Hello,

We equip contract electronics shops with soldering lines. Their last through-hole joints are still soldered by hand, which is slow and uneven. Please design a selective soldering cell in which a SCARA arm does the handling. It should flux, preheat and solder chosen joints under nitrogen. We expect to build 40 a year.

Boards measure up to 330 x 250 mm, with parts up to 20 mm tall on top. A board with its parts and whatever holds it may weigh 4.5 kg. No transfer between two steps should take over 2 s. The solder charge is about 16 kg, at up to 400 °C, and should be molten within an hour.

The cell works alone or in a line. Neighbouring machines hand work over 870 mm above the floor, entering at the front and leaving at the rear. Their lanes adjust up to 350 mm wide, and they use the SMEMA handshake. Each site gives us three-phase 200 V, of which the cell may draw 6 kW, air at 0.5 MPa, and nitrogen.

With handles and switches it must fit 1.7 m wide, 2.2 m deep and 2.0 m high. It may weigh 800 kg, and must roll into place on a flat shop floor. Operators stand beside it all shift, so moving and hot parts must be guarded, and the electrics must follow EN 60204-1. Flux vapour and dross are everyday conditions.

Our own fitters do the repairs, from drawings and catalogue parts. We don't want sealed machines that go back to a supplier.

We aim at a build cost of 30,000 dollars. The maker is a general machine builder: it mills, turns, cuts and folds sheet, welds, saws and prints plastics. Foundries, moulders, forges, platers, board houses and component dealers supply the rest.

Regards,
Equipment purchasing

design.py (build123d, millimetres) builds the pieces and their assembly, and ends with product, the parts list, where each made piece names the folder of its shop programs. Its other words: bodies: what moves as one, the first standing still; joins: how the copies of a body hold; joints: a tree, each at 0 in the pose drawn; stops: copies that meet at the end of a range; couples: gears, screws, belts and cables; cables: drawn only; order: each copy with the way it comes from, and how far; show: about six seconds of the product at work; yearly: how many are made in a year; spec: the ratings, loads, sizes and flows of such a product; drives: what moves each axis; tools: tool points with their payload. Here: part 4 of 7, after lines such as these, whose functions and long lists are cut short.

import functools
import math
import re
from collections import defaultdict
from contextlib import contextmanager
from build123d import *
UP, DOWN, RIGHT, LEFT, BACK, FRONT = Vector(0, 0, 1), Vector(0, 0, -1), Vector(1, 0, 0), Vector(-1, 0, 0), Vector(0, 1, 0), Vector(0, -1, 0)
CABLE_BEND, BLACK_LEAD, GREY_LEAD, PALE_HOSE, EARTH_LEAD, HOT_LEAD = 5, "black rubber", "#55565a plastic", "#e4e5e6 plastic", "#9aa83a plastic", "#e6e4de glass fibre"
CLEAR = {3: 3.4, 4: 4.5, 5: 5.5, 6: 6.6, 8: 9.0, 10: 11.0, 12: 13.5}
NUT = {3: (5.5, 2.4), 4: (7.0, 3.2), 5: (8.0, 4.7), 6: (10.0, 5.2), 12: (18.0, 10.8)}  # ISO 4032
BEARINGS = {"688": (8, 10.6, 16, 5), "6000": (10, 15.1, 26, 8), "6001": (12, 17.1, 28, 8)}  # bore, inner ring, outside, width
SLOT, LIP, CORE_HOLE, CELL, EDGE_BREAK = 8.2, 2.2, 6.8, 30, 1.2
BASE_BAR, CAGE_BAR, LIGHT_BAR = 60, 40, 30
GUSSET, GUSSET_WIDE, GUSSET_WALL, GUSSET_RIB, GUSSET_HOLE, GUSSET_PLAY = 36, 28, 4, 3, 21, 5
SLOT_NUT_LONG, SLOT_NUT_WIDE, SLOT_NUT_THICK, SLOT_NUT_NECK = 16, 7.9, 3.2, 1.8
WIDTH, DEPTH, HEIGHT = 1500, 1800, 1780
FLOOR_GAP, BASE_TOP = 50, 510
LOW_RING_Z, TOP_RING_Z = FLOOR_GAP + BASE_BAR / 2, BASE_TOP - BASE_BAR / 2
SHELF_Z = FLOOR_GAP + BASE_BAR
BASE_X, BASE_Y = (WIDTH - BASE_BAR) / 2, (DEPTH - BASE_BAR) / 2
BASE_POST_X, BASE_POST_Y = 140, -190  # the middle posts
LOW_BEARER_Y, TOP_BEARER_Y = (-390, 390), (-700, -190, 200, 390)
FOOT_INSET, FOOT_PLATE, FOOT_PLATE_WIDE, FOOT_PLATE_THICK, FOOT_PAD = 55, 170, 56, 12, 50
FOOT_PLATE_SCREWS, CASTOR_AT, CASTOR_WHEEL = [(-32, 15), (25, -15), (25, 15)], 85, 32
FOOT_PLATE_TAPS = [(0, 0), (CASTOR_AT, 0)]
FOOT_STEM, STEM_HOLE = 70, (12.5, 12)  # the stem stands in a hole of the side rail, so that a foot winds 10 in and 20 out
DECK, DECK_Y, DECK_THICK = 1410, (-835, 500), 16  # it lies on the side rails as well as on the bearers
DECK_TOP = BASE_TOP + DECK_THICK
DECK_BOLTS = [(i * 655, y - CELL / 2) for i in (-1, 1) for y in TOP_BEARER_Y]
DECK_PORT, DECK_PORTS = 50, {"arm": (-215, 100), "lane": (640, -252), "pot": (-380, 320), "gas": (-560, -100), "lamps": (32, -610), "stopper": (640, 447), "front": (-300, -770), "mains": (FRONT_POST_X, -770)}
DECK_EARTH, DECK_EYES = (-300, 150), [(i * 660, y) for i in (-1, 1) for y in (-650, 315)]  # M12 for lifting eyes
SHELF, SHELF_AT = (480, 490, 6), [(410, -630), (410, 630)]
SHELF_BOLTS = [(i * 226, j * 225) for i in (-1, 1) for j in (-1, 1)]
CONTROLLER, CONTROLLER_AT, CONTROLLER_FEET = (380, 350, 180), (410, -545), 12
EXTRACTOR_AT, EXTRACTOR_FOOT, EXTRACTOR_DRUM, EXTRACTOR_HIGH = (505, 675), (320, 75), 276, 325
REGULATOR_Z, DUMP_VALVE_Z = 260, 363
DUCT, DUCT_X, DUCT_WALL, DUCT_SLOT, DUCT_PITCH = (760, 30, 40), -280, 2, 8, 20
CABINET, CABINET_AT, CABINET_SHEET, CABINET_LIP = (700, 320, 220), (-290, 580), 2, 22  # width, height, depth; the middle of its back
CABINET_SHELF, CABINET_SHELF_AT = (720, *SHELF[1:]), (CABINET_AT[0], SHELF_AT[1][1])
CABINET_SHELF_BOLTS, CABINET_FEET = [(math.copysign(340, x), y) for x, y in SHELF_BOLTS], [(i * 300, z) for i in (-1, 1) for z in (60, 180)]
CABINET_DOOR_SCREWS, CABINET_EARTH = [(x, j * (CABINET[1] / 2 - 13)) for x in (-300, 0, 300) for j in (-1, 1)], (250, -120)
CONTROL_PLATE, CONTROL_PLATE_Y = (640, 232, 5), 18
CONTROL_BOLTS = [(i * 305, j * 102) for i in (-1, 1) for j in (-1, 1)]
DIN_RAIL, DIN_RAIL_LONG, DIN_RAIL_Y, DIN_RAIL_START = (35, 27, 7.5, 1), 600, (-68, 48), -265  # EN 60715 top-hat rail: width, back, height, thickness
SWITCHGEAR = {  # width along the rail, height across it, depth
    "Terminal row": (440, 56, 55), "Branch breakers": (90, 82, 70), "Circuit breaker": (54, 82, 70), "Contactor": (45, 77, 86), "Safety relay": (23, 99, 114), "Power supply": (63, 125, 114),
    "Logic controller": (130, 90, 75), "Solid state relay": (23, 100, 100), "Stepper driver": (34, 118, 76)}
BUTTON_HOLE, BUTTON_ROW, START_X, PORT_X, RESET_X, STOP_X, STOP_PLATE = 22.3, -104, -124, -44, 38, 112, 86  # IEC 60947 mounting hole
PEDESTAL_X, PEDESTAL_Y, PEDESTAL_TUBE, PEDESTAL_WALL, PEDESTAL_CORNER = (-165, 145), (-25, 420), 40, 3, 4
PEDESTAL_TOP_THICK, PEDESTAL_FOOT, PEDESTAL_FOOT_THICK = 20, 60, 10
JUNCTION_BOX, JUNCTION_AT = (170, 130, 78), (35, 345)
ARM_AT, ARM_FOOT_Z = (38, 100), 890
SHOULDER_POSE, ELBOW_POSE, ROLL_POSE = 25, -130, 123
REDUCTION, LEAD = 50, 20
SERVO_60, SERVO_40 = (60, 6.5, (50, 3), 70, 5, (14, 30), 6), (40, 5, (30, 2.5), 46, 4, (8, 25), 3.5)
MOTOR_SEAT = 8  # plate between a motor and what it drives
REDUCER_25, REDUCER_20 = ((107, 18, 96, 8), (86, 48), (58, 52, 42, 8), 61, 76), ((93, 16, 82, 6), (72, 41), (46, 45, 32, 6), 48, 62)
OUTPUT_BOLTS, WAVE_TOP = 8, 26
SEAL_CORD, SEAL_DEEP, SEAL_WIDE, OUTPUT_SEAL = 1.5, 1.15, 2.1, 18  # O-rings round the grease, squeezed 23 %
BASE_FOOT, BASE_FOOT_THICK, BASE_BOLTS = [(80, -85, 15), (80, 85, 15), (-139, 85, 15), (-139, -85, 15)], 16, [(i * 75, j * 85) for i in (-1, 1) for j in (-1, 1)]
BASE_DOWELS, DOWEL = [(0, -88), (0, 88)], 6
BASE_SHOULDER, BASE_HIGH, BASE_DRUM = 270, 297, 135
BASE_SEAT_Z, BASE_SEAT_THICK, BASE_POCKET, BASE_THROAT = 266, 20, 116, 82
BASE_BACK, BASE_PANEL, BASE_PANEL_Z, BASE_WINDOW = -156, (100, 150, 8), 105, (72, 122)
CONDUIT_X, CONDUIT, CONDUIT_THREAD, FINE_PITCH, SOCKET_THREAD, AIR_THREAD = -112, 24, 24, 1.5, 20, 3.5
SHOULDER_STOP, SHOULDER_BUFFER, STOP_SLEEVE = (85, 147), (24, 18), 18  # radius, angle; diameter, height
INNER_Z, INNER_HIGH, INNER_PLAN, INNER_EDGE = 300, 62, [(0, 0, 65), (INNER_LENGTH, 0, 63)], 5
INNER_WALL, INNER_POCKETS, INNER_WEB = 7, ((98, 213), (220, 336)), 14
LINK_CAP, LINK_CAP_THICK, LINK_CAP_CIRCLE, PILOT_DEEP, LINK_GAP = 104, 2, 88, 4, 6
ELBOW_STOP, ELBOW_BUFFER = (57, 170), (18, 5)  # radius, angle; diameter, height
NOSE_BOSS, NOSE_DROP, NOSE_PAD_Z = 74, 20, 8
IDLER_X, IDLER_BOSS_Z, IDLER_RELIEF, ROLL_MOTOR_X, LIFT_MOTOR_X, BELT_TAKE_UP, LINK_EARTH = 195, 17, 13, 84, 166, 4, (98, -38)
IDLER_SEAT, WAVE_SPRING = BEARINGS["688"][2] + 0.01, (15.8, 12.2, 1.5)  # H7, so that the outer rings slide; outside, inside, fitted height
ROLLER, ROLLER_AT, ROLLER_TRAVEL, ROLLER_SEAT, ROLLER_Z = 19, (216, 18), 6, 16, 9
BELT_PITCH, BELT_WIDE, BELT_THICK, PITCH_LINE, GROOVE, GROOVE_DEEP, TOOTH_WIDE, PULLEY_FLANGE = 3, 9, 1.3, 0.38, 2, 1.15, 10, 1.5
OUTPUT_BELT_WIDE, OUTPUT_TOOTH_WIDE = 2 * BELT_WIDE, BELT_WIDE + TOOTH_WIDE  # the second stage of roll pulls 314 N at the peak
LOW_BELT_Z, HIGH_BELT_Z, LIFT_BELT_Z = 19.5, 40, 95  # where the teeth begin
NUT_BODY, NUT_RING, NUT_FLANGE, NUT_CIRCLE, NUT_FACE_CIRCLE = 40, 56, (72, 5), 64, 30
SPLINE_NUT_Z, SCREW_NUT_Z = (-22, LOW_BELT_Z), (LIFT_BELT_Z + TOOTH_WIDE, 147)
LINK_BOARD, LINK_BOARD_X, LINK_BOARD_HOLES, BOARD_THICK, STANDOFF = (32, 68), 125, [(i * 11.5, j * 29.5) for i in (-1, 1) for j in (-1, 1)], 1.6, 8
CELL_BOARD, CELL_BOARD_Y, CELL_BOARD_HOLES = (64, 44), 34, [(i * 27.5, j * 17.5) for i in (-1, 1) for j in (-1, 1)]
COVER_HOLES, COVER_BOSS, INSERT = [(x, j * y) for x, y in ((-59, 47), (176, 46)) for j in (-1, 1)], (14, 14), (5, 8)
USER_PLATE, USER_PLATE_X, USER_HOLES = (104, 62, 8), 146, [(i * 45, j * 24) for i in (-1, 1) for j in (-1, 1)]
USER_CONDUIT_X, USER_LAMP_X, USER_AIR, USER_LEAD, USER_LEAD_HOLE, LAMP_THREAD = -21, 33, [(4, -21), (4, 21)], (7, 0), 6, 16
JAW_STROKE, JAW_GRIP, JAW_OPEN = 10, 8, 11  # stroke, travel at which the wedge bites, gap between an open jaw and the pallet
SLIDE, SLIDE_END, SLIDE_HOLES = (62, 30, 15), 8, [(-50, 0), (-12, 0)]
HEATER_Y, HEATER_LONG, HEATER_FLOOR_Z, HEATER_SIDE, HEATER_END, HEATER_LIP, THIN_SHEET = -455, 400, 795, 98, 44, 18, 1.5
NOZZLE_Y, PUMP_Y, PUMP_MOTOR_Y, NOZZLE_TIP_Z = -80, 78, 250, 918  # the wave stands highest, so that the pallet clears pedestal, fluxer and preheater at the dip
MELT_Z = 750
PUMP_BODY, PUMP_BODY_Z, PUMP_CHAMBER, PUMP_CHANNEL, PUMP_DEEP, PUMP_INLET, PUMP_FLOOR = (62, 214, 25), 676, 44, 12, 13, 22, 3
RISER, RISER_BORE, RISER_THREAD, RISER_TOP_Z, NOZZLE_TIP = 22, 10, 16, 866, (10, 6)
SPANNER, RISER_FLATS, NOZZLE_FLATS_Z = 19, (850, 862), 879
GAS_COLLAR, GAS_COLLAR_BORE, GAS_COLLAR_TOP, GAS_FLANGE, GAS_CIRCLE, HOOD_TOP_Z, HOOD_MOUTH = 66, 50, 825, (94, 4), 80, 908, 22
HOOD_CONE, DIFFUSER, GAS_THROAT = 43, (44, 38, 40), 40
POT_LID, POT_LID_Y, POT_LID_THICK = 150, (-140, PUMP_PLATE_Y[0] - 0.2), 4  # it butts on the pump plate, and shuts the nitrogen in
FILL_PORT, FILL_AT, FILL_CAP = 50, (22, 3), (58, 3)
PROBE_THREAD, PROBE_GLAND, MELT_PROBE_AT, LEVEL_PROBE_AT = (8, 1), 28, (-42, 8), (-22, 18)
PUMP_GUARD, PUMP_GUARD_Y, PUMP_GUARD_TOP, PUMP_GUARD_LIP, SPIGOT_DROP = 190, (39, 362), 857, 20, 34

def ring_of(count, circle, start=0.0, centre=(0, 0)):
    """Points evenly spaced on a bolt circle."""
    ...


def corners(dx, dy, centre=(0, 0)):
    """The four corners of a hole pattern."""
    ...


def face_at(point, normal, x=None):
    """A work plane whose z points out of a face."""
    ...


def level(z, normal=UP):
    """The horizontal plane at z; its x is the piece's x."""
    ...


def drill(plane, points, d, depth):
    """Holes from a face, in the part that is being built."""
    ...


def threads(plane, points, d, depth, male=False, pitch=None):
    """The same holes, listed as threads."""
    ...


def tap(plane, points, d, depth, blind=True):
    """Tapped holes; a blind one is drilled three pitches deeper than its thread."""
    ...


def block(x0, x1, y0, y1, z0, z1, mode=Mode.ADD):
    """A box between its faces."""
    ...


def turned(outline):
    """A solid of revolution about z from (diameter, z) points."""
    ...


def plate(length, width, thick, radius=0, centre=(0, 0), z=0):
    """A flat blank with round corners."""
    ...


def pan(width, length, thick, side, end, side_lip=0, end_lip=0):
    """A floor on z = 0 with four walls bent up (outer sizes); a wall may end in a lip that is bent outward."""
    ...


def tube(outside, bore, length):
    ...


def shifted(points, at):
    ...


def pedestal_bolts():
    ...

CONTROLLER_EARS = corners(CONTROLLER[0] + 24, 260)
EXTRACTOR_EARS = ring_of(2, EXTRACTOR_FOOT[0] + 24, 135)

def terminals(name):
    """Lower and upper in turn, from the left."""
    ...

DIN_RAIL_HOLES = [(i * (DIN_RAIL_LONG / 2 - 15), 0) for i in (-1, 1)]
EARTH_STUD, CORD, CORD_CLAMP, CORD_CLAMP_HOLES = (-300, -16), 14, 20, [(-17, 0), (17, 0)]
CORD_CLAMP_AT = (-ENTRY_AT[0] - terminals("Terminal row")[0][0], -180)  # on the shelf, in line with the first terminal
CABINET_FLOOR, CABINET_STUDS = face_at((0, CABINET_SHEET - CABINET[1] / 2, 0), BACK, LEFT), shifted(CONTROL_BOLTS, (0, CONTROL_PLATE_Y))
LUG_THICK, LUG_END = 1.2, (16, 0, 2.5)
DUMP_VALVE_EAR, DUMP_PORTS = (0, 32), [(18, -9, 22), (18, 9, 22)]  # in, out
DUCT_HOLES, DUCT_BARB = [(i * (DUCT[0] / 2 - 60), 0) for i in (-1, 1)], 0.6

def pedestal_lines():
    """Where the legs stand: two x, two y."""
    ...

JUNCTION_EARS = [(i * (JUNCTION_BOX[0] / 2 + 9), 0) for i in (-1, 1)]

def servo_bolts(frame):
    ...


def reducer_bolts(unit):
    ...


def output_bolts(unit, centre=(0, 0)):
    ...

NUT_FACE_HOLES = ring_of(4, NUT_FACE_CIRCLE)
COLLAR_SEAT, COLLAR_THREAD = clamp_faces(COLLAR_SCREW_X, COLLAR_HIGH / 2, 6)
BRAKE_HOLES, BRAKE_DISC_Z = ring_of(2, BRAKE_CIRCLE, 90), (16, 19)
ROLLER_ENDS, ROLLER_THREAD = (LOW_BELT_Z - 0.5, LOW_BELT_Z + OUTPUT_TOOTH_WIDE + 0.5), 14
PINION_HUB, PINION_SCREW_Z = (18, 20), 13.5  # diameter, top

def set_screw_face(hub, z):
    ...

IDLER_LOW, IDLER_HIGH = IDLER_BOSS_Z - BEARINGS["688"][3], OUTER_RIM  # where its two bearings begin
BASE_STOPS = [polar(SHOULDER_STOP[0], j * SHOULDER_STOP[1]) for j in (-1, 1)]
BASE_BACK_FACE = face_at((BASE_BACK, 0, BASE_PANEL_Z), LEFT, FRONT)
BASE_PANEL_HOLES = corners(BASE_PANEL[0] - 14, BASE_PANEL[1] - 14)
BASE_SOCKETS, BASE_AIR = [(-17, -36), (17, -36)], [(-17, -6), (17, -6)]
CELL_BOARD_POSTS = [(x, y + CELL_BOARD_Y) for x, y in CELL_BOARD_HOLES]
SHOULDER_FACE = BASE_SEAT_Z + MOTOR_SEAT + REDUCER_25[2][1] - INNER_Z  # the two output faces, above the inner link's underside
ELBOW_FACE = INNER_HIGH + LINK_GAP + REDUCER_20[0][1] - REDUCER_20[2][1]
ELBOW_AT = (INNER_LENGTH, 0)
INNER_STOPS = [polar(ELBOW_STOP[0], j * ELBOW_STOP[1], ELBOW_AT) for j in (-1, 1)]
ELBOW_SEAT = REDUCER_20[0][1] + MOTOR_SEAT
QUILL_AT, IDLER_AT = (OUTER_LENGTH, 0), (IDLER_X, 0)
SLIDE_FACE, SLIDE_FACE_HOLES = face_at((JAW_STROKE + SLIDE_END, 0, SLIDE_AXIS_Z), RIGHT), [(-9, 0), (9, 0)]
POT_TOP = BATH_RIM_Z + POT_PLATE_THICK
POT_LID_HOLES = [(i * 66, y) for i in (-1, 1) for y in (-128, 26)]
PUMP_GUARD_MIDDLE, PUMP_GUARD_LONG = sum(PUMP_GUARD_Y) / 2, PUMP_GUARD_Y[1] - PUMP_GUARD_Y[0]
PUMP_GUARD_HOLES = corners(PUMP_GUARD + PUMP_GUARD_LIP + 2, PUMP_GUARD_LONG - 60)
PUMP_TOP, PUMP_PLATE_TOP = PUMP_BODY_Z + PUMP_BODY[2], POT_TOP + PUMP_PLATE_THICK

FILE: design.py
def threaded_end(z, way):
    """M16 x 1.5 with its relief, from a shoulder at z."""
    return [(RISER_THREAD - 2.4, z), (RISER_THREAD - 2.4, z + 3 * way), (RISER_THREAD, z + 3 * way), (RISER_THREAD, z + 10 * way), (RISER_THREAD - 2, z + 11 * way), (RISER_BORE, z + 11 * way)]


def riser_outline():
    return [*threaded_end(PUMP_TOP, -1)[::-1], (RISER, PUMP_TOP), (RISER, RISER_TOP_Z), *threaded_end(RISER_TOP_Z, 1)]


def spanner_flats(z0, z1):
    """Two flats on a round of the riser's size, in the part that is being built."""
    for side in (-1, 1):
        block(*sorted((side * SPANNER / 2, side * RISER)), -RISER, RISER, z0, z1, Mode.SUBTRACT)


def make_riser():
    """With the hood off, a spanner holds it while the nozzle is changed."""
    with BuildPart() as riser:
        add(turned(riser_outline()))
        spanner_flats(*RISER_FLATS)
    return riser.part


def nozzle_outline():
    (tip, bore), core = NOZZLE_TIP, RISER_THREAD - FINE_PITCH
    return [(RISER_THREAD, RISER_TOP_Z), (RISER, RISER_TOP_Z), (RISER, RISER_TOP_Z + 20), (tip, NOZZLE_TIP_Z - 12), (tip, NOZZLE_TIP_Z), (bore, NOZZLE_TIP_Z), (bore, RISER_TOP_Z + 19.5),
            (core, RISER_TOP_Z + 17), (core, RISER_TOP_Z + 12), (RISER_THREAD, RISER_TOP_Z + 12)]


def make_solder_nozzle():
    """Wettable iron; nozzles from 2 to 20 share its thread."""
    with BuildPart() as nozzle:
        add(turned(nozzle_outline()))
        spanner_flats(NOZZLE_FLATS_Z, NOZZLE_TIP_Z)
    return nozzle.part


CLEANER_AT, LID_TOP = (-48, 62), POT_TOP + POT_LID_THICK  # the jet stands this far from the nozzle
GAS_HOLES = ring_of(4, GAS_CIRCLE, 45)

def make_pot_lid():
    top = level(POT_LID_THICK)
    with BuildPart() as lid:
        add(plate(POT_LID, POT_LID_Y[1] - POT_LID_Y[0], POT_LID_THICK, 5, (0, sum(POT_LID_Y) / 2)))
        drill(top, [(0, NOZZLE_Y)], DIFFUSER[1], POT_LID_THICK)
        drill(top, POT_LID_HOLES, CLEAR[4], POT_LID_THICK)
        tap(top, shifted(GAS_HOLES, (0, NOZZLE_Y)), 4, POT_LID_THICK, blind=False)
        tap(top, shifted([CLEANER_AT], (0, NOZZLE_Y)), 6, POT_LID_THICK, blind=False)
        tap(top, [MELT_PROBE_AT, LEVEL_PROBE_AT], PROBE_THREAD[0], POT_LID_THICK, blind=False)
        drill(top, [FILL_AT], FILL_PORT, POT_LID_THICK)
    return lid.part


def fill_cap_outline():
    (d, thick), spigot = FILL_CAP, FILL_PORT - 0.6
    return [(6, -POT_LID_THICK), (spigot - 2, -POT_LID_THICK), (spigot, 1 - POT_LID_THICK), (spigot, 0), (d, 0), (d, thick), (6, thick)]


def make_fill_cap():
    """Lifts off, to add solder, skim dross and see the level."""
    return turned(fill_cap_outline())


def make_cap_knob():
    return turned([(0, -6), (6, -6), (6, 0), (14, 0), (11, 14), (22, 22), (22, 27), (16, 30), (0, 30)])


def lid_probe(tip_z):
    """A rod in a gland that is screwed into the lid; z = 0 is the lid's top."""
    thread, tip = PROBE_THREAD[0], tip_z - LID_TOP
    return turned([(0, tip), (3, tip), (3, -6), (thread, -6), (thread, 0), (13, 0), (13, 12), (7, 12), (7, PROBE_GLAND), (0, PROBE_GLAND)])


def make_melt_probe():
    """Measures the solder beside the pump; the pump starts only once it is molten."""
    return lid_probe(PUMP_BODY_Z + 14)


def make_level_probe():
    """Loses contact when the melt has sunk by 1, or 0.2 kg; the screen then calls for solder."""
    return lid_probe(MELT_Z - 1)


GAS_INLET = face_at((0, GAS_COLLAR / 2 - 1, LID_TOP + 24), BACK)


def gas_collar_outline():
    """Its bore is a plenum all round the diffuser, which a step centres and holds down."""
    (flange, thick), seat, step_z = GAS_FLANGE, DIFFUSER[0] + 0.4, LID_TOP + DIFFUSER[2] + 0.2
    return [(GAS_COLLAR_BORE, LID_TOP), (flange, LID_TOP), (flange, LID_TOP + thick), (GAS_COLLAR, LID_TOP + thick), (GAS_COLLAR, GAS_COLLAR_TOP), (GAS_COLLAR - 8, GAS_COLLAR_TOP),
            (GAS_COLLAR - 8, GAS_COLLAR_TOP + 5.5), (GAS_COLLAR - 9, GAS_COLLAR_TOP + 6), (GAS_THROAT, GAS_COLLAR_TOP + 6),
            (GAS_THROAT, step_z), (seat, step_z), (seat, step_z - 4), (GAS_COLLAR_BORE, step_z - 4)]


def make_gas_collar():
    with BuildPart() as collar:
        add(turned(gas_collar_outline()))
        drill(level(LID_TOP + GAS_FLANGE[1]), GAS_HOLES, CLEAR[4], GAS_FLANGE[1])
        drill(GAS_INLET.offset(5), [(0, 0)], 16, 5)
        tap(GAS_INLET, [(0, 0)], 10, 12, blind=False)
    return collar.part


def hood_outline():
    seat = GAS_COLLAR - 7.8
    return [(seat, GAS_COLLAR_TOP), (GAS_COLLAR, GAS_COLLAR_TOP), (GAS_COLLAR, HOOD_TOP_Z - HOOD_CONE), (HOOD_MOUTH + 6, HOOD_TOP_Z), (HOOD_MOUTH, HOOD_TOP_Z), (HOOD_MOUTH, HOOD_TOP_Z - 2), (seat, HOOD_TOP_Z - HOOD_CONE - 2)]


def make_gas_hood():
    return turned(hood_outline())


def make_gas_diffuser():
    return tube(*DIFFUSER)


def make_gas_heater():
    return turned([(4, -6), (10, -6), (10, 0), (15, 0), (15, 8), (22, 10), (22, 60), (12, 62), (12, 70), (4, 70)])


CLEANER_TUBE, CLEANER_RISE, CLEANER_BEND, CLEANER_REACH, CLEANER_ELBOW, CLEANER_THREAD = (6, 1.5), 78, (65, 14), 40, 22, 8


def make_cleaner_elbow():
    """Stands on its stem in the lid; the hose comes from -x, the jet screws in on top."""
    with BuildPart() as elbow:
        add(turned([(0, -POT_LID_THICK - 1), (6, -POT_LID_THICK - 1), (6, 0), (14, 0), (14, CLEANER_ELBOW), (6, CLEANER_ELBOW), (6, CLEANER_ELBOW - 12), (4, CLEANER_ELBOW - 12), (4, 4), (0, 4)]))
        drill(face_at((-7, 0, 7), LEFT), [(0, 0)], 4.1, 7)
    return elbow.part


def make_cleaning_jet():
    """Stands on its thread at the origin, and points along +x and up at the nozzle's tip, from under the pallet's path."""
    (d, wall), (angle, radius) = CLEANER_TUBE, CLEANER_BEND
    with BuildPart() as jet:
        with BuildLine(Plane.XZ) as path:
            stem = Line((0, -CLEANER_THREAD), (0, CLEANER_RISE - CLEANER_THREAD))
            bow = JernArc(stem @ 1, (0, 1), radius, -angle)
            PolarLine((radius - radius * math.cos(math.radians(angle)), CLEANER_RISE - CLEANER_THREAD + radius * math.sin(math.radians(angle))), CLEANER_REACH, 90 - angle)
        with BuildSketch(level(-CLEANER_THREAD)):
            Circle(d / 2)
            Circle(d / 2 - wall, mode=Mode.SUBTRACT)
        sweep(path=path.line)
    return jet.part


def make_pump_guard():
    """Drawn upside down: z = 0 is its top. The extractor draws fumes and cooling air in at its front, past bearings and motor."""
    high = PUMP_GUARD_TOP - POT_TOP
    with BuildPart() as guard:
        add(pan(PUMP_GUARD, PUMP_GUARD_LONG, THIN_SHEET, high, high - 8, side_lip=PUMP_GUARD_LIP))
        drill(level(high), PUMP_GUARD_HOLES, 5, THIN_SHEET)
        drill(face_at((0, -PUMP_GUARD_LONG / 2, 0), FRONT), [(x, z) for z in (18, 34, 50) for x in range(-72, 73, 18)], 10, THIN_SHEET)
        drill(face_at((0, PUMP_GUARD_LONG / 2, SPIGOT_DROP), BACK), [(0, 0)], BUTTON_HOLE, THIN_SHEET)
    return guard.part


def make_hose_spigot():
    return turned([(18, -9), (22, -9), (22, 0), (30, 0), (30, 4), (22, 4), (22, 24), (23.5, 24), (21, 30), (18, 30)])


# ---------------------------------------------------------------- The parts list, in the order of assembly

PIECES, PLACES, BODIES, JOINS, STEPS = {}, defaultdict(list), {"frame": []}, [], [[]]
SCREW_STANDARDS = {"Cap": "ISO4762", "Titanium": "ISO4762", "Button": "ISO7380", "Countersunk": "ISO10642", "Set": "ISO4026"}


def made(names, material, finish, **more):
    for name in names.split(", "):
        PIECES[name] = {"folder": re.sub(r"\W+", "_", name.lower()), "material": material, "finish": finish, **more}


def bought(name, what, finish=None, material=None, grams=None, **more):
    PIECES[name] = {"bought": what, **{k: v for k, v in (("finish", finish), ("material", material), ("grams", grams)) if v}, **more}


def place(piece, where, body="frame"):
    """One more copy of a piece; gives its name."""
    PLACES[piece].append(where.location if isinstance(where, Plane) else where)
    name = f"{piece}-{len(PLACES[piece])}"
    BODIES.setdefault(body, []).append(name)
    return name


def step(names, way=UP, travel=60, **how):
    STEPS[-1].append({"put": list(names), **({} if "in_place" in how or "path" in how else {"from": [round(v, 5) for v in way], "travel": travel}), **how})
    return names


def put(piece, where, way=UP, travel=60, body="frame", **how):
    """Places a copy and fits it in a step of its own."""
    return step([place(piece, where, body)], way, travel, **how)[0]


@contextmanager
def aside(name, way=UP, travel=200):
    """What is put inside is built on the bench first, and then fitted as one."""
    STEPS.append([])
    yield
    steps = STEPS.pop()
    STEPS[-1].append({"group": name, "steps": steps})
    step([f"@{name}"], way, travel)


def screws(kind, d, length, plane, points=((0, 0),), body="frame", on=Location(), travel=None, **how):
    """Screws whose heads bear on a plane of the piece that stands at on.
    On arm, gripper and drives they go in with threadlocker, which also seals the holes that reach grease."""
    piece, seat = f"{kind} screw M{d}x{length}", on * plane.location
    bought(piece, f"{SCREW_STANDARDS[kind]} M{d}x{length}", *(("titanium", "titanium grade 2") if kind == "Titanium" else ()))
    return step([place(piece, seat * Pos(*p), body) for p in points], Plane(seat).z_dir, travel or length + 3, **how)


def nuts(d, plane, points=((0, 0),), body="frame", on=Location(), travel=None):
    piece, seat = f"Nut M{d}", on * plane.location
    bought(piece, f"ISO4032 M{d}")
    return step([place(piece, seat * Pos(*p), body) for p in points], Plane(seat).z_dir, travel or 2 * d + 4)


def join(a, b, how):
    JOINS.append([a, b, how])


def spot(frame, *point):
    """A point of a placed piece, in the product's frame."""
    return [round(v, 3) for v in (frame * Pos(*point)).position]


def way_of(frame, direction):
    """A direction of a placed piece, in the product's frame."""
    return (frame * Pos(direction)).position - frame.position


def copies(piece, shape):
    return [where * shape for where in PLACES[piece]]


def bearing(number, where, housing_body, shaft_body, way=UP, travel=20):
    """Both rings of a ball bearing; gives their names, outer first."""
    for ring in ("outer", "inner"):
        bought(f"Bearing {number} {ring}", f"BEARING {number}")
    return step([place(f"Bearing {number} outer", where, housing_body), place(f"Bearing {number} inner", where, shaft_body)], way, travel)


def joint(name, kind, on, moves, frame, axis=UP, **more):
    """A joint at the origin of frame, along one of its directions."""
    JOINTS.append({"name": name, "type": kind, "on": on, "moves": moves, "at": spot(frame, 0, 0, 0), "axis": [round(v, 6) for v in way_of(frame, axis)], **more})


def rounded(points, radius):
    """Points and directions along straight runs whose corners are rounded, as far as the runs allow."""
    path = [Vector(*p) for p in points]
    path = [p for p, before in zip(path, [None, *path]) if before is None or (p - before).length > 0.1]
    runs = [b - a for a, b in zip(path, path[1:])]
    wish = [0, *(radius * math.tan(math.radians(a.get_angle(b)) / 2) for a, b in zip(runs, runs[1:])), 0]
    room = [min(1, 0.98 * run.length / (a + b)) if a + b else 1 for run, a, b in zip(runs, wish, wish[1:])]
    through = [(path[0], runs[0])]
    for k in range(1, len(runs)):
        reach = wish[k] * min(room[k - 1], room[k])
        through += [(path[k] - runs[k - 1].normalized() * reach, runs[k - 1]), (path[k] + runs[k].normalized() * reach, runs[k])] if reach > 0.1 else []
    return through + [(path[-1], runs[-1])]


def cable(d, finish, *legs):
    """A leg is (body, frame, points); between two legs the cable hangs free."""
    CABLES.append({"d": d, "finish": finish, "through": [[body, spot(frame, *point), [round(v, 4) for v in way_of(frame, way.normalized())]]
                                                         for body, frame, points in legs for point, way in rounded(points, CABLE_BEND * d)]})


def lead(d, finish, *points, body="frame", on=Location()):
    """A cable that stays on one body."""
    cable(d, finish, (body, on, points))


JOINTS, STOPS, COUPLES, DRIVES, CABLES = [], [], [], [], []

# ---------------------------------------------------------------- Base

SILVER = "#b4b7bd anodised aluminium"
made("Base side rail, Base cross rail, Base post, Corner post, Wall post, Top cross rail, Top side rail, Front transom, Front stub, Rear stub, Roof cross bar, Roof bar, Front light rail, "
     "Side light rail, Window sill, Window stile, Front door stile, Rear door stile, Left door rail, Right door rail, Rear door rail", "aluminium 6063-T6", SILVER)
made("Foot plate", "mild steel S235", "zinc steel", threads=threads(level(FOOT_PLATE_THICK), FOOT_PLATE_TAPS, 12, FOOT_PLATE_THICK))
bought("Gusset", "die-cast corner gusset 36 x 36 x 28 for slot 8", "#a4a7ab paint", "aluminium A380", 26)
bought("Slot nut", "hammer nut M6 for slot 8", "zinc steel", "steel", 3, threads=threads(level(SLOT_NUT_NECK - LIP), [(0, 0)], 6, SLOT_NUT_NECK + SLOT_NUT_THICK))
bought("Base cap", "end cap 60 x 60 with ribbed pegs", "black plastic", "PA6", 13)
bought("Levelling foot", "levelling foot M12, pad 50, 8 kN", "zinc steel", "steel", 180, threads=threads(level(FOOT_STEM), [(0, 0)], 12, FOOT_STEM - 15, male=True))
bought("Castor", "low machine castor 32, 200 kg, with stem M12", "blackened steel", "steel", 240, threads=threads(level(FOOT_PLATE_THICK - 0.5), [(0, 0)], 12, FOOT_PLATE_THICK - 0.5, male=True))


def bar(piece, start, along, way=UP, travel=80, body="frame", across=None):
    """A profile whose axis starts at that point."""
    return put(piece, face_at(start, along, across), way, travel, body)


def slot_nut(point, out, slot, body="frame"):
    """Goes in through the slot and locks by a quarter turn."""
    return put("Slot nut", face_at(point, out, slot), out, 8, body, turn={"at": [round(v, 3) for v in point], "axis": list(out), "angle": 90})


def gusset(corner, a, b, body="frame", offset=Vector(), tapped=False):
    """Joins two bars in the corner whose legs run along a and b; the slot under leg a may lie offset, or be a tapped hole."""
    on_a, on_b = Vector(corner) + a * GUSSET_HOLE + offset, Vector(corner) + b * GUSSET_HOLE
    if not tapped:
        slot_nut(on_a, b, a, body)
    slot_nut(on_b, a, b, body)
    put("Gusset", face_at(Vector(corner) + offset / 2, b, a), (a + b).normalized(), 20, body)
    screws("Button", 6, 12, face_at(on_a + b * GUSSET_WALL, b), body=body, travel=50)
    screws("Button", 6, 12, face_at(on_b + a * GUSSET_WALL, a), body=body, travel=50)


def slot_screw(grip):
    """The longest screw that stays clear of the slot's floor."""
    return max(length for length in (8, 10, 12, 16, 20, 25) if length <= grip + 8.5)


def into_slot(point, out, slot, grip, body="frame"):
    """The screw that holds something grip thick to a slot nut."""
    screws("Button", 6, slot_screw(grip), face_at(Vector(point) + out * grip, out), body=body, travel=grip + 30)


def base_ring(z, bearers):
    inner = BASE_X - BASE_BAR / 2
    for y in (-BASE_Y, BASE_Y, *bearers):
        bar("Base cross rail", (-inner, y, z), RIGHT)
        for side in (-1, 1):
            toward = BACK if y < 0 else FRONT
            gusset(Vector(side * inner, y, z - CELL / 2) + toward * (BASE_BAR / 2), LEFT * side, toward)


bar("Base side rail", (-BASE_X, -DEPTH / 2, LOW_RING_Z), BACK)
bar("Base side rail", (BASE_X, -DEPTH / 2, LOW_RING_Z), BACK)
base_ring(LOW_RING_Z, LOW_BEARER_Y)
for side, end in corners(2, 2):
    seat = face_at((side * BASE_X, end * (DEPTH / 2 - FOOT_INSET), FLOOR_GAP - FOOT_PLATE_THICK), UP, FRONT * end).location
    for x, y in FOOT_PLATE_SCREWS:
        slot_nut(Vector(spot(seat, x, y, FOOT_PLATE_THICK)), DOWN, BACK)
    put("Foot plate", seat, DOWN, 30)
    screws("Cap", 6, 20, level(0, DOWN), [(x, -y) for x, y in FOOT_PLATE_SCREWS], on=seat)
    with aside(f"foot {len(PLACES['Foot plate'])}", DOWN, 40):
        put("Levelling foot", seat * Pos(0, 0, FOOT_PLATE_THICK - FLOOR_GAP))
        nuts(12, level(-NUT[12][1]), on=seat, travel=FOOT_STEM)
    put("Castor", seat * Pos(CASTOR_AT, 0, 0), DOWN, 20)

BASE_POSTS = [*[((side * BASE_X, end * BASE_Y), LEFT * side, FRONT * end) for side, end in corners(2, 2)],  # place, the way its gussets point, inward
              *[((BASE_POST_X, end * BASE_Y), LEFT, FRONT * end) for end in (-1, 1)], *[((side * BASE_X, BASE_POST_Y), FRONT, LEFT * side) for side in (-1, 1)]]
for (x, y), along, inward in BASE_POSTS:
    bar("Base post", (x, y, SHELF_Z), UP)
    gusset(Vector(x, y, SHELF_Z) + along * (BASE_BAR / 2) + inward * (CELL / 2), along, UP)
for side in (-1, 1):
    bar("Base side rail", (side * BASE_X, -DEPTH / 2, TOP_RING_Z), BACK)
base_ring(TOP_RING_Z, TOP_BEARER_Y)
for (x, y), along, inward in BASE_POSTS:
    gusset(Vector(x, y, BASE_TOP - BASE_BAR) + along * (BASE_BAR / 2) + inward * (CELL / 2), along, DOWN)
for rail in range(4):
    for end in (-1, 1):
        cap = put("Base cap", face_at(((-BASE_X, BASE_X)[rail % 2], end * DEPTH / 2, (LOW_RING_Z, TOP_RING_Z)[rail // 2]), BACK * end), BACK * end, 20)
        join(cap, f"Base side rail-{rail + 1}", "press")

# ---------------------------------------------------------------- Shelves, controls, deck and pedestal

made("Deck", "mild steel S235", "#6f6d78 paint")
made("Controller shelf, Extractor shelf, Cabinet shelf", "mild steel S235", "#3b3839 paint")
made("Cabinet, Cabinet end, Cabinet door", "steel DC01", "#55565a paint")
made("Control plate", "mild steel S235", "#55565a zinc steel")
made("Pedestal leg, Pedestal cross tube, Pedestal side tube, Pedestal foot, Pedestal top", "mild steel S235", "#a3a5aa paint")
bought("Arm controller", "robot controller for four AC servos, 200 V 2.5 kVA, with separate inputs for motor power and control supply", "#bab8ae paint", "steel", 7500)
bought("Extractor foot", "dross and fume extractor 200 V 400 W", "black plastic", "PP", 2500)
bought("Extractor drum", "dross and fume extractor 200 V 400 W", "#d8d4cc plastic", "PP", 6500)
bought("Mounting rail", f"top-hat rail EN 60715 35 x 7.5, {DIN_RAIL_LONG} long", "zinc steel", "steel", 190)
bought("Earth lug", "earth ring lug M5 with toothed lock washer", "tin", "copper", 2)
bought("Deck grommet", "long grommet for a 50 mm hole", "black rubber", "rubber EPDM", 8)
bought("Cord clamp", "two-piece cable clamp for 14 mm", "black plastic", "PA6", 15)
bought("Clinch nut", "CLINCH M5")
bought("Entry plate", "push-in membrane cable entry plate, IP54, with strain relief", "black rubber", "TPE", 110)
bought("Wiring duct", "slotted wiring duct 30 x 40", "#6d6f74 plastic", "PVC", 180)
bought("Duct lid", "lid for a wiring duct 30 wide", "#6d6f74 plastic", "PVC", 55)
bought("Pressure regulator", "filter regulator with lockable venting shut-off, gauge and pressure switch, 0.85 MPa", "#8f9296 paint", "aluminium", 380)
bought("Dump valve", "soft-start dump valve 3/2, 24 V 2 W, vents without current", "#4a4c50 paint", "aluminium", 220)
bought("Valve terminal", "valve terminal, six valves 24 V 1 W with throttles, two supply zones; bistable for jaws and hood gas, the others with spring return", "#55565e plastic", "aluminium", 1900)
for name, what, finish, grams in (
        ("Terminal row", "row of terminal blocks 500 V 32 A, clip-on", "#45464a plastic", 750), ("Circuit breaker", "circuit breaker, three poles 25 A, clip-on", "light grey plastic", 350),
        ("Branch breakers", "five narrow two-pole circuit breakers, 6 to 16 A, clip-on", "light grey plastic", 600),
        ("Contactor", "contactor, four poles 25 A, coil 24 V, clip-on", "dark grey plastic", 500), ("Safety relay", "safety relay, two channels 24 V, clip-on", "yellow plastic", 200),
        ("Power supply", "power supply 200 V to 24 V 10 A, short-circuit proof, clip-on", "aluminium", 1000), ("Logic controller", "programmable controller 24 V with two PID loops, clip-on", "dark grey plastic", 600),
        ("Solid state relay", "solid state relay 240 V 20 A with heat sink, clip-on", "black plastic", 260), ("Stepper driver", "stepper driver 24 V 4.2 A, clip-on", "black plastic", 280)):
    bought(name, what, finish, "PA6-GF30 V0", grams)


def bolted_down(piece, where, bolts, thick, way=UP, travel=60):
    """A plate on the slots of the bars under it."""
    for x, y in bolts:
        slot_nut(Vector(spot(where, x, y, 0)), UP, RIGHT)
    put(piece, where, way, travel)
    screws("Button", 6, slot_screw(thick), level(thick), bolts, on=where, travel=40)


def earth_point(seat, body="frame"):
    """A lug under a screw of its own; gives its place."""
    put("Earth lug", seat, way_of(seat, UP), 20, body)
    screws("Cap", 5, 8, level(LUG_THICK), body=body, on=seat)
    return seat


def earth_stud(seat, thick):
    """The same in thin sheet: screw from behind, lug and nut."""
    screws("Button", 5, 10, level(-thick, DOWN), on=seat)
    put("Earth lug", seat, way_of(seat, UP), 20)
    nuts(5, level(LUG_THICK), on=seat)
    return seat


DUCT_SEAT = Pos(DUCT_X, LOW_BEARER_Y[0] - CELL / 2, SHELF_Z)
bolted_down("Wiring duct", DUCT_SEAT, DUCT_HOLES, DUCT_WALL)
join(put("Duct lid", DUCT_SEAT, UP, 20), "Wiring duct-1", "snap")
for piece, at in zip(("Controller shelf", "Extractor shelf"), SHELF_AT):
    bolted_down(piece, Pos(*at, SHELF_Z), SHELF_BOLTS, SHELF[2])
CONTROLLER_SEAT, EXTRACTOR_SEAT = Pos(*CONTROLLER_AT, SHELF_Z + SHELF[2]), Pos(*EXTRACTOR_AT, SHELF_Z + SHELF[2])
put("Arm controller", CONTROLLER_SEAT, UP, 20)
screws("Cap", 5, 8, level(3), CONTROLLER_EARS, on=CONTROLLER_SEAT, travel=60)
step([place("Extractor foot", EXTRACTOR_SEAT), place("Extractor drum", EXTRACTOR_SEAT)], UP, 450)
screws("Cap", 5, 12, level(5), EXTRACTOR_EARS, on=EXTRACTOR_SEAT, travel=60)

CABINET_BACK, GEAR = face_at((*CABINET_AT, SHELF_Z + SHELF[2] + CABINET[1] / 2), BACK, LEFT).location, {}
CONTROLS, CABINET_FRONT = CABINET_BACK * Pos(0, CONTROL_PLATE_Y, CABINET_SHEET + NUT[6][1]), CABINET_BACK * Pos(0, 0, CABINET[2])
bolted_down("Cabinet shelf", Pos(*CABINET_SHELF_AT, SHELF_Z), CABINET_SHELF_BOLTS, SHELF[2])
CORD_SEAT = Pos(*CABINET_SHELF_AT, SHELF_Z + SHELF[2]) * Pos(*CORD_CLAMP_AT)
put("Cord clamp", CORD_SEAT)
screws("Cap", 5, 25, level(CORD_CLAMP), CORD_CLAMP_HOLES, on=CORD_SEAT)
with aside("cabinet", UP, 420):
    put("Cabinet", CABINET_BACK)
    for nut in step([place("Clinch nut", CABINET_FRONT * Pos(*hole, -CABINET_SHEET) * Rot(X=180)) for hole in CABINET_DOOR_SCREWS], FRONT, 10):
        join(nut, "Cabinet-1", "press")
    for side in (LEFT, RIGHT):  # MAG corner welds
        seat = CABINET_BACK * face_at(side * (CABINET[0] / 2 - CABINET_SHEET) + UP * (CABINET[2] / 2), side).location
        join(put("Cabinet end", seat, way_of(seat, UP), 20), "Cabinet-1", "weld")
    put("Entry plate", CABINET_BACK, FRONT, 10)
    CABINET_LUG = earth_stud(CABINET_BACK * Pos(*CABINET_EARTH, CABINET_SHEET), CABINET_SHEET)
    screws("Button", 6, 20, level(0, DOWN), [(x, -y) for x, y in CABINET_STUDS], on=CABINET_BACK)
    nuts(6, level(CABINET_SHEET), CABINET_STUDS, on=CABINET_BACK, travel=25)
screws("Cap", 6, 8, CABINET_FLOOR, CABINET_FEET, on=CABINET_BACK, path=[[0, 0, 60], [0, CABINET[2], 0]])
with aside("switchgear", BACK, 340):
    put("Control plate", CONTROLS, BACK)
    MAIN_EARTH = earth_point(CONTROLS * Pos(*EARTH_STUD, CONTROL_PLATE[2]))
    for y, row in zip(DIN_RAIL_Y, (["Terminal row", "Branch breakers"], ["Circuit breaker", "Contactor", "Contactor", "Safety relay", "Power supply", "Logic controller", "Solid state relay", "Solid state relay", "Stepper driver", "Stepper driver"])):
        seat, x = CONTROLS * Pos(0, y, CONTROL_PLATE[2]), DIN_RAIL_START
        with aside(f"rail {len(row)}", BACK, 40):
            carrier = put("Mounting rail", seat, BACK)
            for name in row:
                where = seat * Pos(x + SWITCHGEAR[name][0] / 2, 0)
                device, x = put(name, where, LEFT, DIN_RAIL_LONG), x + SWITCHGEAR[name][0] + 5
                GEAR[device] = [where * Pos(*hole, DIN_RAIL[2] + 0.7 * SWITCHGEAR[name][2] - 4) for hole in terminals(name)]
                join(device, carrier, "snap")
        screws("Button", 5, 8, level(DIN_RAIL[3]), DIN_RAIL_HOLES, on=seat, travel=40)
nuts(6, level(CONTROL_PLATE[2]), CONTROL_BOLTS, on=CONTROLS)
with aside("cabinet door", BACK, 30):
    put("Cabinet door", CABINET_FRONT, BACK)
    DOOR_LUG = earth_stud(CABINET_FRONT * Pos(*CABINET_EARTH) * Rot(X=180), CABINET_SHEET)
screws("Button", 5, 10, level(CABINET_SHEET), CABINET_DOOR_SCREWS, on=CABINET_FRONT)
REGULATORS = [face_at((BASE_BAR / 2 - BASE_X, y, REGULATOR_Z), RIGHT).location for y in (CELL / 2 - BASE_Y, BASE_POST_Y)]
REGULATORS[1] *= Pos(CELL / 2, 0)
for seat in REGULATORS:
    slot_nut(Vector(spot(seat, 0, 64, 0)), RIGHT, UP)
    put("Pressure regulator", seat, RIGHT, 30)
    into_slot(spot(seat, 0, 64, 0), RIGHT, UP, 4)
DUMP_VALVE = REGULATORS[0] * Pos(0, DUMP_VALVE_Z - REGULATOR_Z)
slot_nut(Vector(spot(DUMP_VALVE, *DUMP_VALVE_EAR, 0)), RIGHT, UP)
put("Dump valve", DUMP_VALVE, RIGHT, 30)
into_slot(spot(DUMP_VALVE, *DUMP_VALVE_EAR, 0), RIGHT, UP, 4)

bolted_down("Deck", Pos(0, 0, BASE_TOP), DECK_BOLTS, DECK_THICK)
step([place("Deck grommet", Pos(*port, BASE_TOP)) for port in DECK_PORTS.values()], UP, 30)
DECK_LUG = earth_point(Pos(*DECK_EARTH, DECK_TOP))  # its seat is masked from the paint
(LEG_X0, LEG_X1), (LEG_Y0, LEG_Y1) = pedestal_lines()
TUBE_Z = ARM_FOOT_Z - PEDESTAL_TOP_THICK - PEDESTAL_TUBE / 2
with aside("pedestal"):  # MAG fillet welds
    feet = [put("Pedestal foot", Pos(x, 0, DECK_TOP)) for x in (LEG_X0, LEG_X1)]
    legs = {(i, j): put("Pedestal leg", Pos(x, y, DECK_TOP + PEDESTAL_FOOT_THICK)) for i, x in enumerate((LEG_X0, LEG_X1)) for j, y in enumerate((LEG_Y0, LEG_Y1))}
    for k in (0, 1):
        cross = bar("Pedestal cross tube", (LEG_X0 + PEDESTAL_TUBE / 2, (LEG_Y0, LEG_Y1)[k], TUBE_Z), RIGHT)
        side = bar("Pedestal side tube", ((LEG_X0, LEG_X1)[k], LEG_Y0 + PEDESTAL_TUBE / 2, TUBE_Z), BACK)
        for other in (0, 1):
            join(cross, legs[other, k], "weld")
            join(side, legs[k, other], "weld")
            join(legs[k, other], feet[k], "weld")
    put("Pedestal top", Pos(0, 0, ARM_FOOT_Z - PEDESTAL_TOP_THICK))
    for leg in legs.values():
        join("Pedestal top-1", leg, "weld")
screws("Cap", 8, 20, level(DECK_TOP + PEDESTAL_FOOT_THICK), pedestal_bolts())
put("Valve terminal", Pos(*JUNCTION_AT, ARM_FOOT_Z))
screws("Cap", 5, 12, level(ARM_FOOT_Z + 4), shifted(JUNCTION_EARS, JUNCTION_AT))

# ---------------------------------------------------------------- Arm

WHITE, ALUMINIUM = "#d9dbe0 paint", "#c3c6cb anodised aluminium"
ARM = Pos(*ARM_AT, ARM_FOOT_Z)
INNER = ARM * Pos(0, 0, INNER_Z) * Rot(Z=SHOULDER_POSE)
OUTER = INNER * Pos(*ELBOW_AT, INNER_HIGH + LINK_GAP) * Rot(Z=ELBOW_POSE)
WRIST = OUTER * Pos(*QUILL_AT) * Rot(Z=ROLL_POSE)
FLIP = Rot(X=180)

made("Arm base", "aluminium A356", WHITE, threads=threads(level(BASE_SEAT_Z), reducer_bolts(REDUCER_25), 5, 12) + threads(level(BASE_SHOULDER), BASE_STOPS, 8, 14)
     + threads(BASE_BACK_FACE, BASE_PANEL_HOLES, 4, 8) + threads(level(BASE_SHOULDER), [(CONDUIT_X, 0)], CONDUIT_THREAD, 8, pitch=FINE_PITCH))
made("Inner link", "aluminium A356", "#b9bbc0 paint")
made("Outer link", "aluminium A356", WHITE)
made("Arm cover", "PA12", WHITE)
made("Link cap, Service hatch", "aluminium 5052-H32", WHITE)
made("Motor flange, Drive plate, Nut plate, Plate post, Spline pulley, Screw pulley, Gripper hub, Gripper plate, Finger", "aluminium 6061-T6", ALUMINIUM)
made("Connector plate", "aluminium 6061-T6", ALUMINIUM, threads=threads(level(BASE_PANEL[2]), BASE_SOCKETS, SOCKET_THREAD, BASE_PANEL[2], pitch=FINE_PITCH)
     + threads(level(BASE_PANEL[2]), BASE_AIR, 6, BASE_PANEL[2]) + threads(level(BASE_PANEL[2]), CELL_BOARD_POSTS, 3, BASE_PANEL[2]))
made("User plate", "aluminium 6061-T6", ALUMINIUM, threads=threads(level(USER_PLATE[2]), [(USER_CONDUIT_X, 0)], CONDUIT_THREAD, USER_PLATE[2], pitch=FINE_PITCH)
     + threads(level(USER_PLATE[2]), [(USER_LAMP_X, 0)], LAMP_THREAD, USER_PLATE[2], pitch=FINE_PITCH) + threads(level(USER_PLATE[2]), USER_AIR, 6, USER_PLATE[2]))
made("Roll idler, Lift pinion", "aluminium 7075-T6", "aluminium")
made("Motor nut, Brake plate", "mild steel S235", "zinc steel")
made("Stop sleeve", "free-cutting steel 11SMnPb30", "zinc steel")
made("Jaw", "phenolic laminate", "black plastic")
made("Rest post", "stainless steel 303", "stainless steel")
made("Link board, Encoder cell board", "FR4", "green plastic")
for name, what, grams, frame in (("Shoulder", "AC servo motor 200 V 400 W 1.27 N m, flange 60, shaft seal, absolute encoder", 1200, SERVO_60),
                                 ("Elbow", "AC servo motor 200 V 200 W 0.64 N m, flange 60, shaft seal, absolute encoder", 850, SERVO_60),
                                 ("Wrist", "AC servo motor 200 V 100 W 0.32 N m, flange 40, absolute encoder", 450, SERVO_40),
                                 ("Roll", "AC servo motor 200 V 100 W 0.32 N m, flange 40, absolute encoder, spring-applied brake 24 V 6 W 0.32 N m", 650, SERVO_40)):
    bought(f"{name} motor", what, "black paint", "aluminium", round(0.75 * grams))
    bought(f"{name} rotor", what, "steel", "steel", round(0.25 * grams), **({"threads": threads(level(frame[5][1]), [(0, 0)], 5, 10)} if frame is SERVO_60 else {}))
for name, size, unit, grams in (("Shoulder", 25, REDUCER_25, 1500), ("Elbow", 20, REDUCER_20, 980)):
    what = f"strain wave reducer unit size {size}, {REDUCTION}:1, with crossed roller bearing"
    bought(f"{name} circular spline", what, "steel", "steel", round(0.58 * grams))
    bought(f"{name} flexspline", what, "steel", "steel", round(0.3 * grams), threads=threads(level(unit[2][1]), output_bolts(unit), unit[2][3], 12))
    bought(f"{name} wave generator", what, "steel", "steel", round(0.12 * grams))
    bought(f"{name} seal", f"ORING {unit[4]}x{SEAL_CORD}", "black rubber", "rubber NBR")
for name, bore in (("Pilot seal", SERVO_60[2][0]), ("Output seal", OUTPUT_SEAL)):
    bought(name, f"ORING {bore}x{SEAL_CORD}", "black rubber", "rubber NBR")
BALL_SCREW, BALL_SPLINE = "ball screw spline 20 x 20, hollow, with rotary screw nut", "rotary ball spline nut 20 with support bearing"
bought("Quill", BALL_SCREW, "steel", "steel", 540)
bought("Screw nut", BALL_SCREW, "steel", "steel", 260, threads=threads(level(SCREW_NUT_Z[0], DOWN), NUT_FACE_HOLES, 4, 9))
bought("Screw nut ring", BALL_SCREW, "steel", "steel", 250)
bought("Spline nut", BALL_SPLINE, "steel", "steel", 260, threads=threads(level(SPLINE_NUT_Z[1]), NUT_FACE_HOLES, 4, 9))
bought("Spline nut ring", BALL_SPLINE, "steel", "steel", 270)
bought("Stop collar", "slit clamp collar 20 x 38 x 12", "steel", "steel", 70, threads=threads(COLLAR_THREAD, [(0, 0)], 4, 10))
bought("Brake", "spring-applied brake 24 V 6 W 0.4 N m", "blackened steel", "steel", 150, threads=threads(level(0, DOWN), BRAKE_HOLES, 4, 9))
bought("Brake disc", "spring-applied brake 24 V 6 W 0.4 N m", "steel", "steel", 20)
bought("Roll pinion", "timing pulley 3GT, 16 teeth, bore 8, flanged", "aluminium", "aluminium", 8, threads=threads(set_screw_face(PINION_HUB[0], PINION_SCREW_Z), [(0, 0)], 3, 5))
for name, long, wide, grams in (("Roll motor belt", 342, BELT_WIDE, 7), ("Roll output belt", 324, OUTPUT_BELT_WIDE, 14), ("Lift belt", 339, BELT_WIDE, 7)):
    bought(name, f"timing belt 3GT {long} x {wide}", "black rubber", "rubber CR", grams)
BELT_ROLLER = f"plain tension roller {ROLLER} x 20 on ball bearings, with its stud, tapped M6"
bought("Roller stud", BELT_ROLLER, "steel", "steel", 22, threads=threads(level(ROLLER_Z, DOWN), [(0, 0)], 6, ROLLER_THREAD))
bought("Tension roller", BELT_ROLLER, "steel", "steel", 28)
bought("Wave spring", f"bearing preload wave spring for a bore of 16, free height 2.3, 45 N at {WAVE_SPRING[2]}", "steel", "spring steel", 0.3)
bought("Shoulder buffer", "polyurethane stop buffer 24 x 18 on a steel bush, 90 Shore A", "black rubber", "TPU", 14)

bought("Elbow buffer", "polyurethane stop buffer 18 x 5 on a countersunk steel bush, 90 Shore A", "black rubber", "TPU", 2)
bought("Conduit fitting", "swivel conduit fitting M24 x 1.5 with cable clamp", "#c9cbd0 plastic", "PA6", 25, threads=threads(level(0), [(0, 0)], CONDUIT_THREAD, 8, True, FINE_PITCH))
bought("Arm lamp", "brake release push button with LED 24 V 0.5 W, M16", "#b5482c plastic", "PC", 12, threads=threads(level(0), [(0, 0)], LAMP_THREAD, 14, True, FINE_PITCH))
bought("Lead bush", "long grommet for a 6 mm hole", "black rubber", "rubber EPDM", 0.3)
bought("Air fitting", "push-in fitting M6 with sealing ring, for tube 4", "chrome", "brass", 5, threads=threads(level(0), [(0, 0)], 6, AIR_THREAD, True))
bought("Arm socket", "keyed round connector M20, 250 V 8 A, with its plug", "black plastic", "zinc", 70, threads=threads(level(0), [(0, 0)], SOCKET_THREAD, 14, True, FINE_PITCH))
bought("Board spacer", "hex spacer M3 x 8, male and female", "brass", "brass", 1.5, threads=threads(level(0), [(0, 0)], 3, 4, True) + threads(level(STANDOFF), [(0, 0)], 3, 6))
bought("Threaded insert", f"INSERT M4x{INSERT[1]}")
bought("Dowel", f"ISO2338 {DOWEL}x24")
bought("Grip pin", "hardened locating pin, head 6 e7 with tapered nose, shank 4 r6", "steel", "steel", 2)
bought("Diamond pin", "hardened diamond locating pin, head 6 e7 with tapered nose, shank 4 r6", "steel", "steel", 2)
AIR_SLIDE = f"ball-guided air cylinder with slide table, stroke {JAW_STROKE}, 35 N at 0.5 MPa, with 10 N closing spring and reed switches"
bought("Jaw slide", AIR_SLIDE, ALUMINIUM, "aluminium", 65, threads=threads(level(0), SLIDE_HOLES, 4, 8))
bought("Jaw slide table", AIR_SLIDE, "steel", "steel", 25, threads=threads(SLIDE_FACE, SLIDE_FACE_HOLES, 4, SLIDE_END - 0.5))


def servo(name, frame, seat, on, rotor_body, way, length):
    """Case and rotor in one step, then the flange screws; a motor that faces grease has an O-ring on its pilot."""
    if frame is SERVO_60:
        put("Pilot seal", seat * Pos(0, 0, SEAL_DEEP / 2), way, 10, on)
    parts = step([place(f"{name} motor", seat, on), place(f"{name} rotor", seat, rotor_body)], way, 40)
    screws("Cap", frame[4], length, level(-frame[1], DOWN), [(x, -y) for x, y in servo_bolts(frame)], on, seat)
    return parts


def reducer(name, seat, on, moves, way, turn):
    """Seal, unit, and the screw that holds the wave generator on the motor's shaft."""
    put(f"{name} seal", seat * Pos(0, 0, SEAL_DEEP / 2), way, 40, on)
    parts = step([place(f"{name} circular spline", seat, on), place(f"{name} flexspline", seat * turn, moves), place(f"{name} wave generator", seat, f"{name.lower()} rotor")], way, 40)
    screws("Cap", 5, 12, level(WAVE_TOP), body=f"{name.lower()} rotor", on=seat, travel=60)
    return parts


def air_ports(seat, holes, thick, body):
    """A fitting on each side of a plate, in one tapped hole."""
    for side, way in ((Pos(0, 0, thick), UP), (FLIP, DOWN)):
        step([place("Air fitting", seat * Pos(*hole) * side, body) for hole in holes], way_of(seat, way), 20)


def board(piece, seat, holes, body):
    """Gives the plane of its upper face."""
    step([place("Board spacer", seat * Pos(*hole), body) for hole in holes], way_of(seat, UP), 10)
    put(piece, seat * Pos(0, 0, STANDOFF), way_of(seat, UP), 20, body)
    screws("Button", 3, 6, level(STANDOFF + BOARD_THICK), holes, body, seat)
    return seat * Pos(0, 0, STANDOFF + BOARD_THICK)


for dowel in step([place("Dowel", ARM * Pos(*hole, -10)) for hole in BASE_DOWELS], UP, 30):
    join(dowel, "Pedestal top-1", "press")
put("Arm base", ARM)
screws("Cap", 8, 30, level(BASE_FOOT_THICK), BASE_BOLTS, on=ARM)
SHOULDER_SEAT = ARM * Pos(0, 0, BASE_SEAT_Z + MOTOR_SEAT)
with aside("shoulder drive", UP, 180):
    put("Motor flange", ARM * Pos(0, 0, BASE_SEAT_Z))
    SHOULDER_MOTOR = servo("Shoulder", SERVO_60, ARM * Pos(0, 0, BASE_SEAT_Z), "frame", "shoulder rotor", DOWN, 14)
    SHOULDER_GEAR = reducer("Shoulder", SHOULDER_SEAT, "frame", "inner link", UP, Rot(Z=SHOULDER_POSE))
screws("Cap", 5, 35, level(REDUCER_25[0][1]), reducer_bolts(REDUCER_25), on=SHOULDER_SEAT)
step([place("Shoulder buffer", ARM * Pos(*stop, BASE_SHOULDER)) for stop in BASE_STOPS])
screws("Cap", 8, 30, level(BASE_SHOULDER + SHOULDER_BUFFER[1]), BASE_STOPS, on=ARM)
put("Conduit fitting", ARM * Pos(CONDUIT_X, 0, BASE_SHOULDER), UP, 20)
PANEL = ARM * BASE_BACK_FACE.location
with aside("connector panel", LEFT, 40):
    put("Connector plate", PANEL)
    step([place("Arm socket", PANEL * Pos(*hole, BASE_PANEL[2])) for hole in BASE_SOCKETS], LEFT, 20)
    air_ports(PANEL, BASE_AIR, BASE_PANEL[2], "frame")
    CELL_FACE = board("Encoder cell board", PANEL * Pos(0, CELL_BOARD_Y) * Rot(Y=180), CELL_BOARD_HOLES, "frame")
screws("Button", 4, 14, level(BASE_PANEL[2]), BASE_PANEL_HOLES, on=PANEL)

with aside("inner link"):
    put("Inner link", INNER, body="inner link")
    put("Output seal", INNER * Pos(0, 0, SHOULDER_FACE + SEAL_DEEP / 2), DOWN, 40, "inner link")
    put("Output seal", INNER * Pos(*ELBOW_AT, ELBOW_FACE - SEAL_DEEP / 2), UP, 40, "inner link")
    put("Stop sleeve", INNER * Pos(SHOULDER_STOP[0], 0, -STOP_SLEEVE), DOWN, body="inner link")
    screws("Cap", 8, 30, level(-STOP_SLEEVE, DOWN), [(SHOULDER_STOP[0], 0)], "inner link", INNER)
    step([place("Elbow buffer", INNER * Pos(*stop, INNER_HIGH), "inner link") for stop in INNER_STOPS])
    screws("Countersunk", 6, 16, level(INNER_HIGH + ELBOW_BUFFER[1]), INNER_STOPS, "inner link", INNER)
screws("Cap", 8, 25, level(SHOULDER_FACE + INNER_WEB), output_bolts(REDUCER_25), "inner link", INNER, 40)
put("Link cap", INNER * Pos(0, 0, INNER_HIGH), body="inner link")
screws("Button", 4, 8, level(INNER_HIGH + LINK_CAP_THICK), ring_of(4, LINK_CAP_CIRCLE, 45), "inner link", INNER)

ELBOW_INPUT = OUTER * Pos(0, 0, REDUCER_20[0][1]) * FLIP
with aside("outer link", UP, 60):
    put("Outer link", OUTER, body="outer link")
    ELBOW_MOTOR = servo("Elbow", SERVO_60, OUTER * Pos(0, 0, ELBOW_SEAT) * FLIP, "outer link", "elbow rotor", UP, 14)
    ELBOW_GEAR = reducer("Elbow", ELBOW_INPUT, "outer link", "inner link", DOWN, Rot(Z=ELBOW_POSE))
    screws("Cap", 5, 22, level(REDUCER_20[0][1]), reducer_bolts(REDUCER_20), "outer link", ELBOW_INPUT)
    put("Elbow buffer", OUTER * Pos(ELBOW_STOP[0], 0) * FLIP, DOWN, body="outer link")
    screws("Countersunk", 6, 16, level(-ELBOW_BUFFER[1], DOWN), [(ELBOW_STOP[0], 0)], "outer link", OUTER)
screws("Cap", 6, 25, level(ELBOW_FACE - INNER_WEB, DOWN), output_bolts(REDUCER_20, ELBOW_AT), "inner link", INNER, 50)
put("Link cap", INNER * Pos(*ELBOW_AT, -LINK_CAP_THICK), DOWN, body="inner link")
screws("Button", 4, 8, level(-LINK_CAP_THICK, DOWN), ring_of(4, LINK_CAP_CIRCLE, 45, ELBOW_AT), "inner link", INNER)

NOSE, IDLER, TENSIONER = OUTER * Pos(*QUILL_AT), OUTER * Pos(*IDLER_AT), OUTER * Pos(*ROLLER_AT)
step([place("Spline nut ring", NOSE, "outer link"), place("Spline nut", WRIST, "spline nut")], UP, 90)
screws("Cap", 4, 12, level(NOSE_PAD_Z + NUT_FLANGE[1]), ring_of(6, NUT_CIRCLE), "outer link", NOSE, 60)
put("Spline pulley", WRIST * Pos(0, 0, LOW_BELT_Z), body="spline nut")
screws("Cap", 4, 25, level(LOW_BELT_Z + OUTPUT_TOOTH_WIDE), NUT_FACE_HOLES, "spline nut", WRIST, 40)
step([place("Roller stud", TENSIONER, "outer link"), place("Tension roller", TENSIONER, "tension roller")])
screws("Button", 6, 20, level(0, DOWN), body="outer link", on=TENSIONER)
with aside("roll idler", UP, 60):
    put("Roll idler", IDLER, body="roll idler")
    IDLER_BEARINGS = [bearing("688", IDLER * Pos(0, 0, z), "outer link", "roll idler", way) for z, way in ((IDLER_LOW, DOWN), (IDLER_HIGH, UP))]
for _, inner in IDLER_BEARINGS:
    join(inner, "Roll idler-1", "press")
put("Wave spring", IDLER * Pos(0, 0, IDLER_HIGH + BEARINGS["688"][3]), UP, 20, "outer link")
BELT_EDGE = (TOOTH_WIDE - BELT_WIDE) / 2
# The output belt is tensioned by its roller, from under the link; the other two by their motors' slots.
put("Roll output belt", IDLER * Pos(0, 0, LOW_BELT_Z + BELT_EDGE), body="outer link", in_place="wound")

ROLL_SHAFT, LIFT_SHAFT = OUTER * Pos(ROLL_MOTOR_X, 0), OUTER * Pos(LIFT_MOTOR_X, 0)
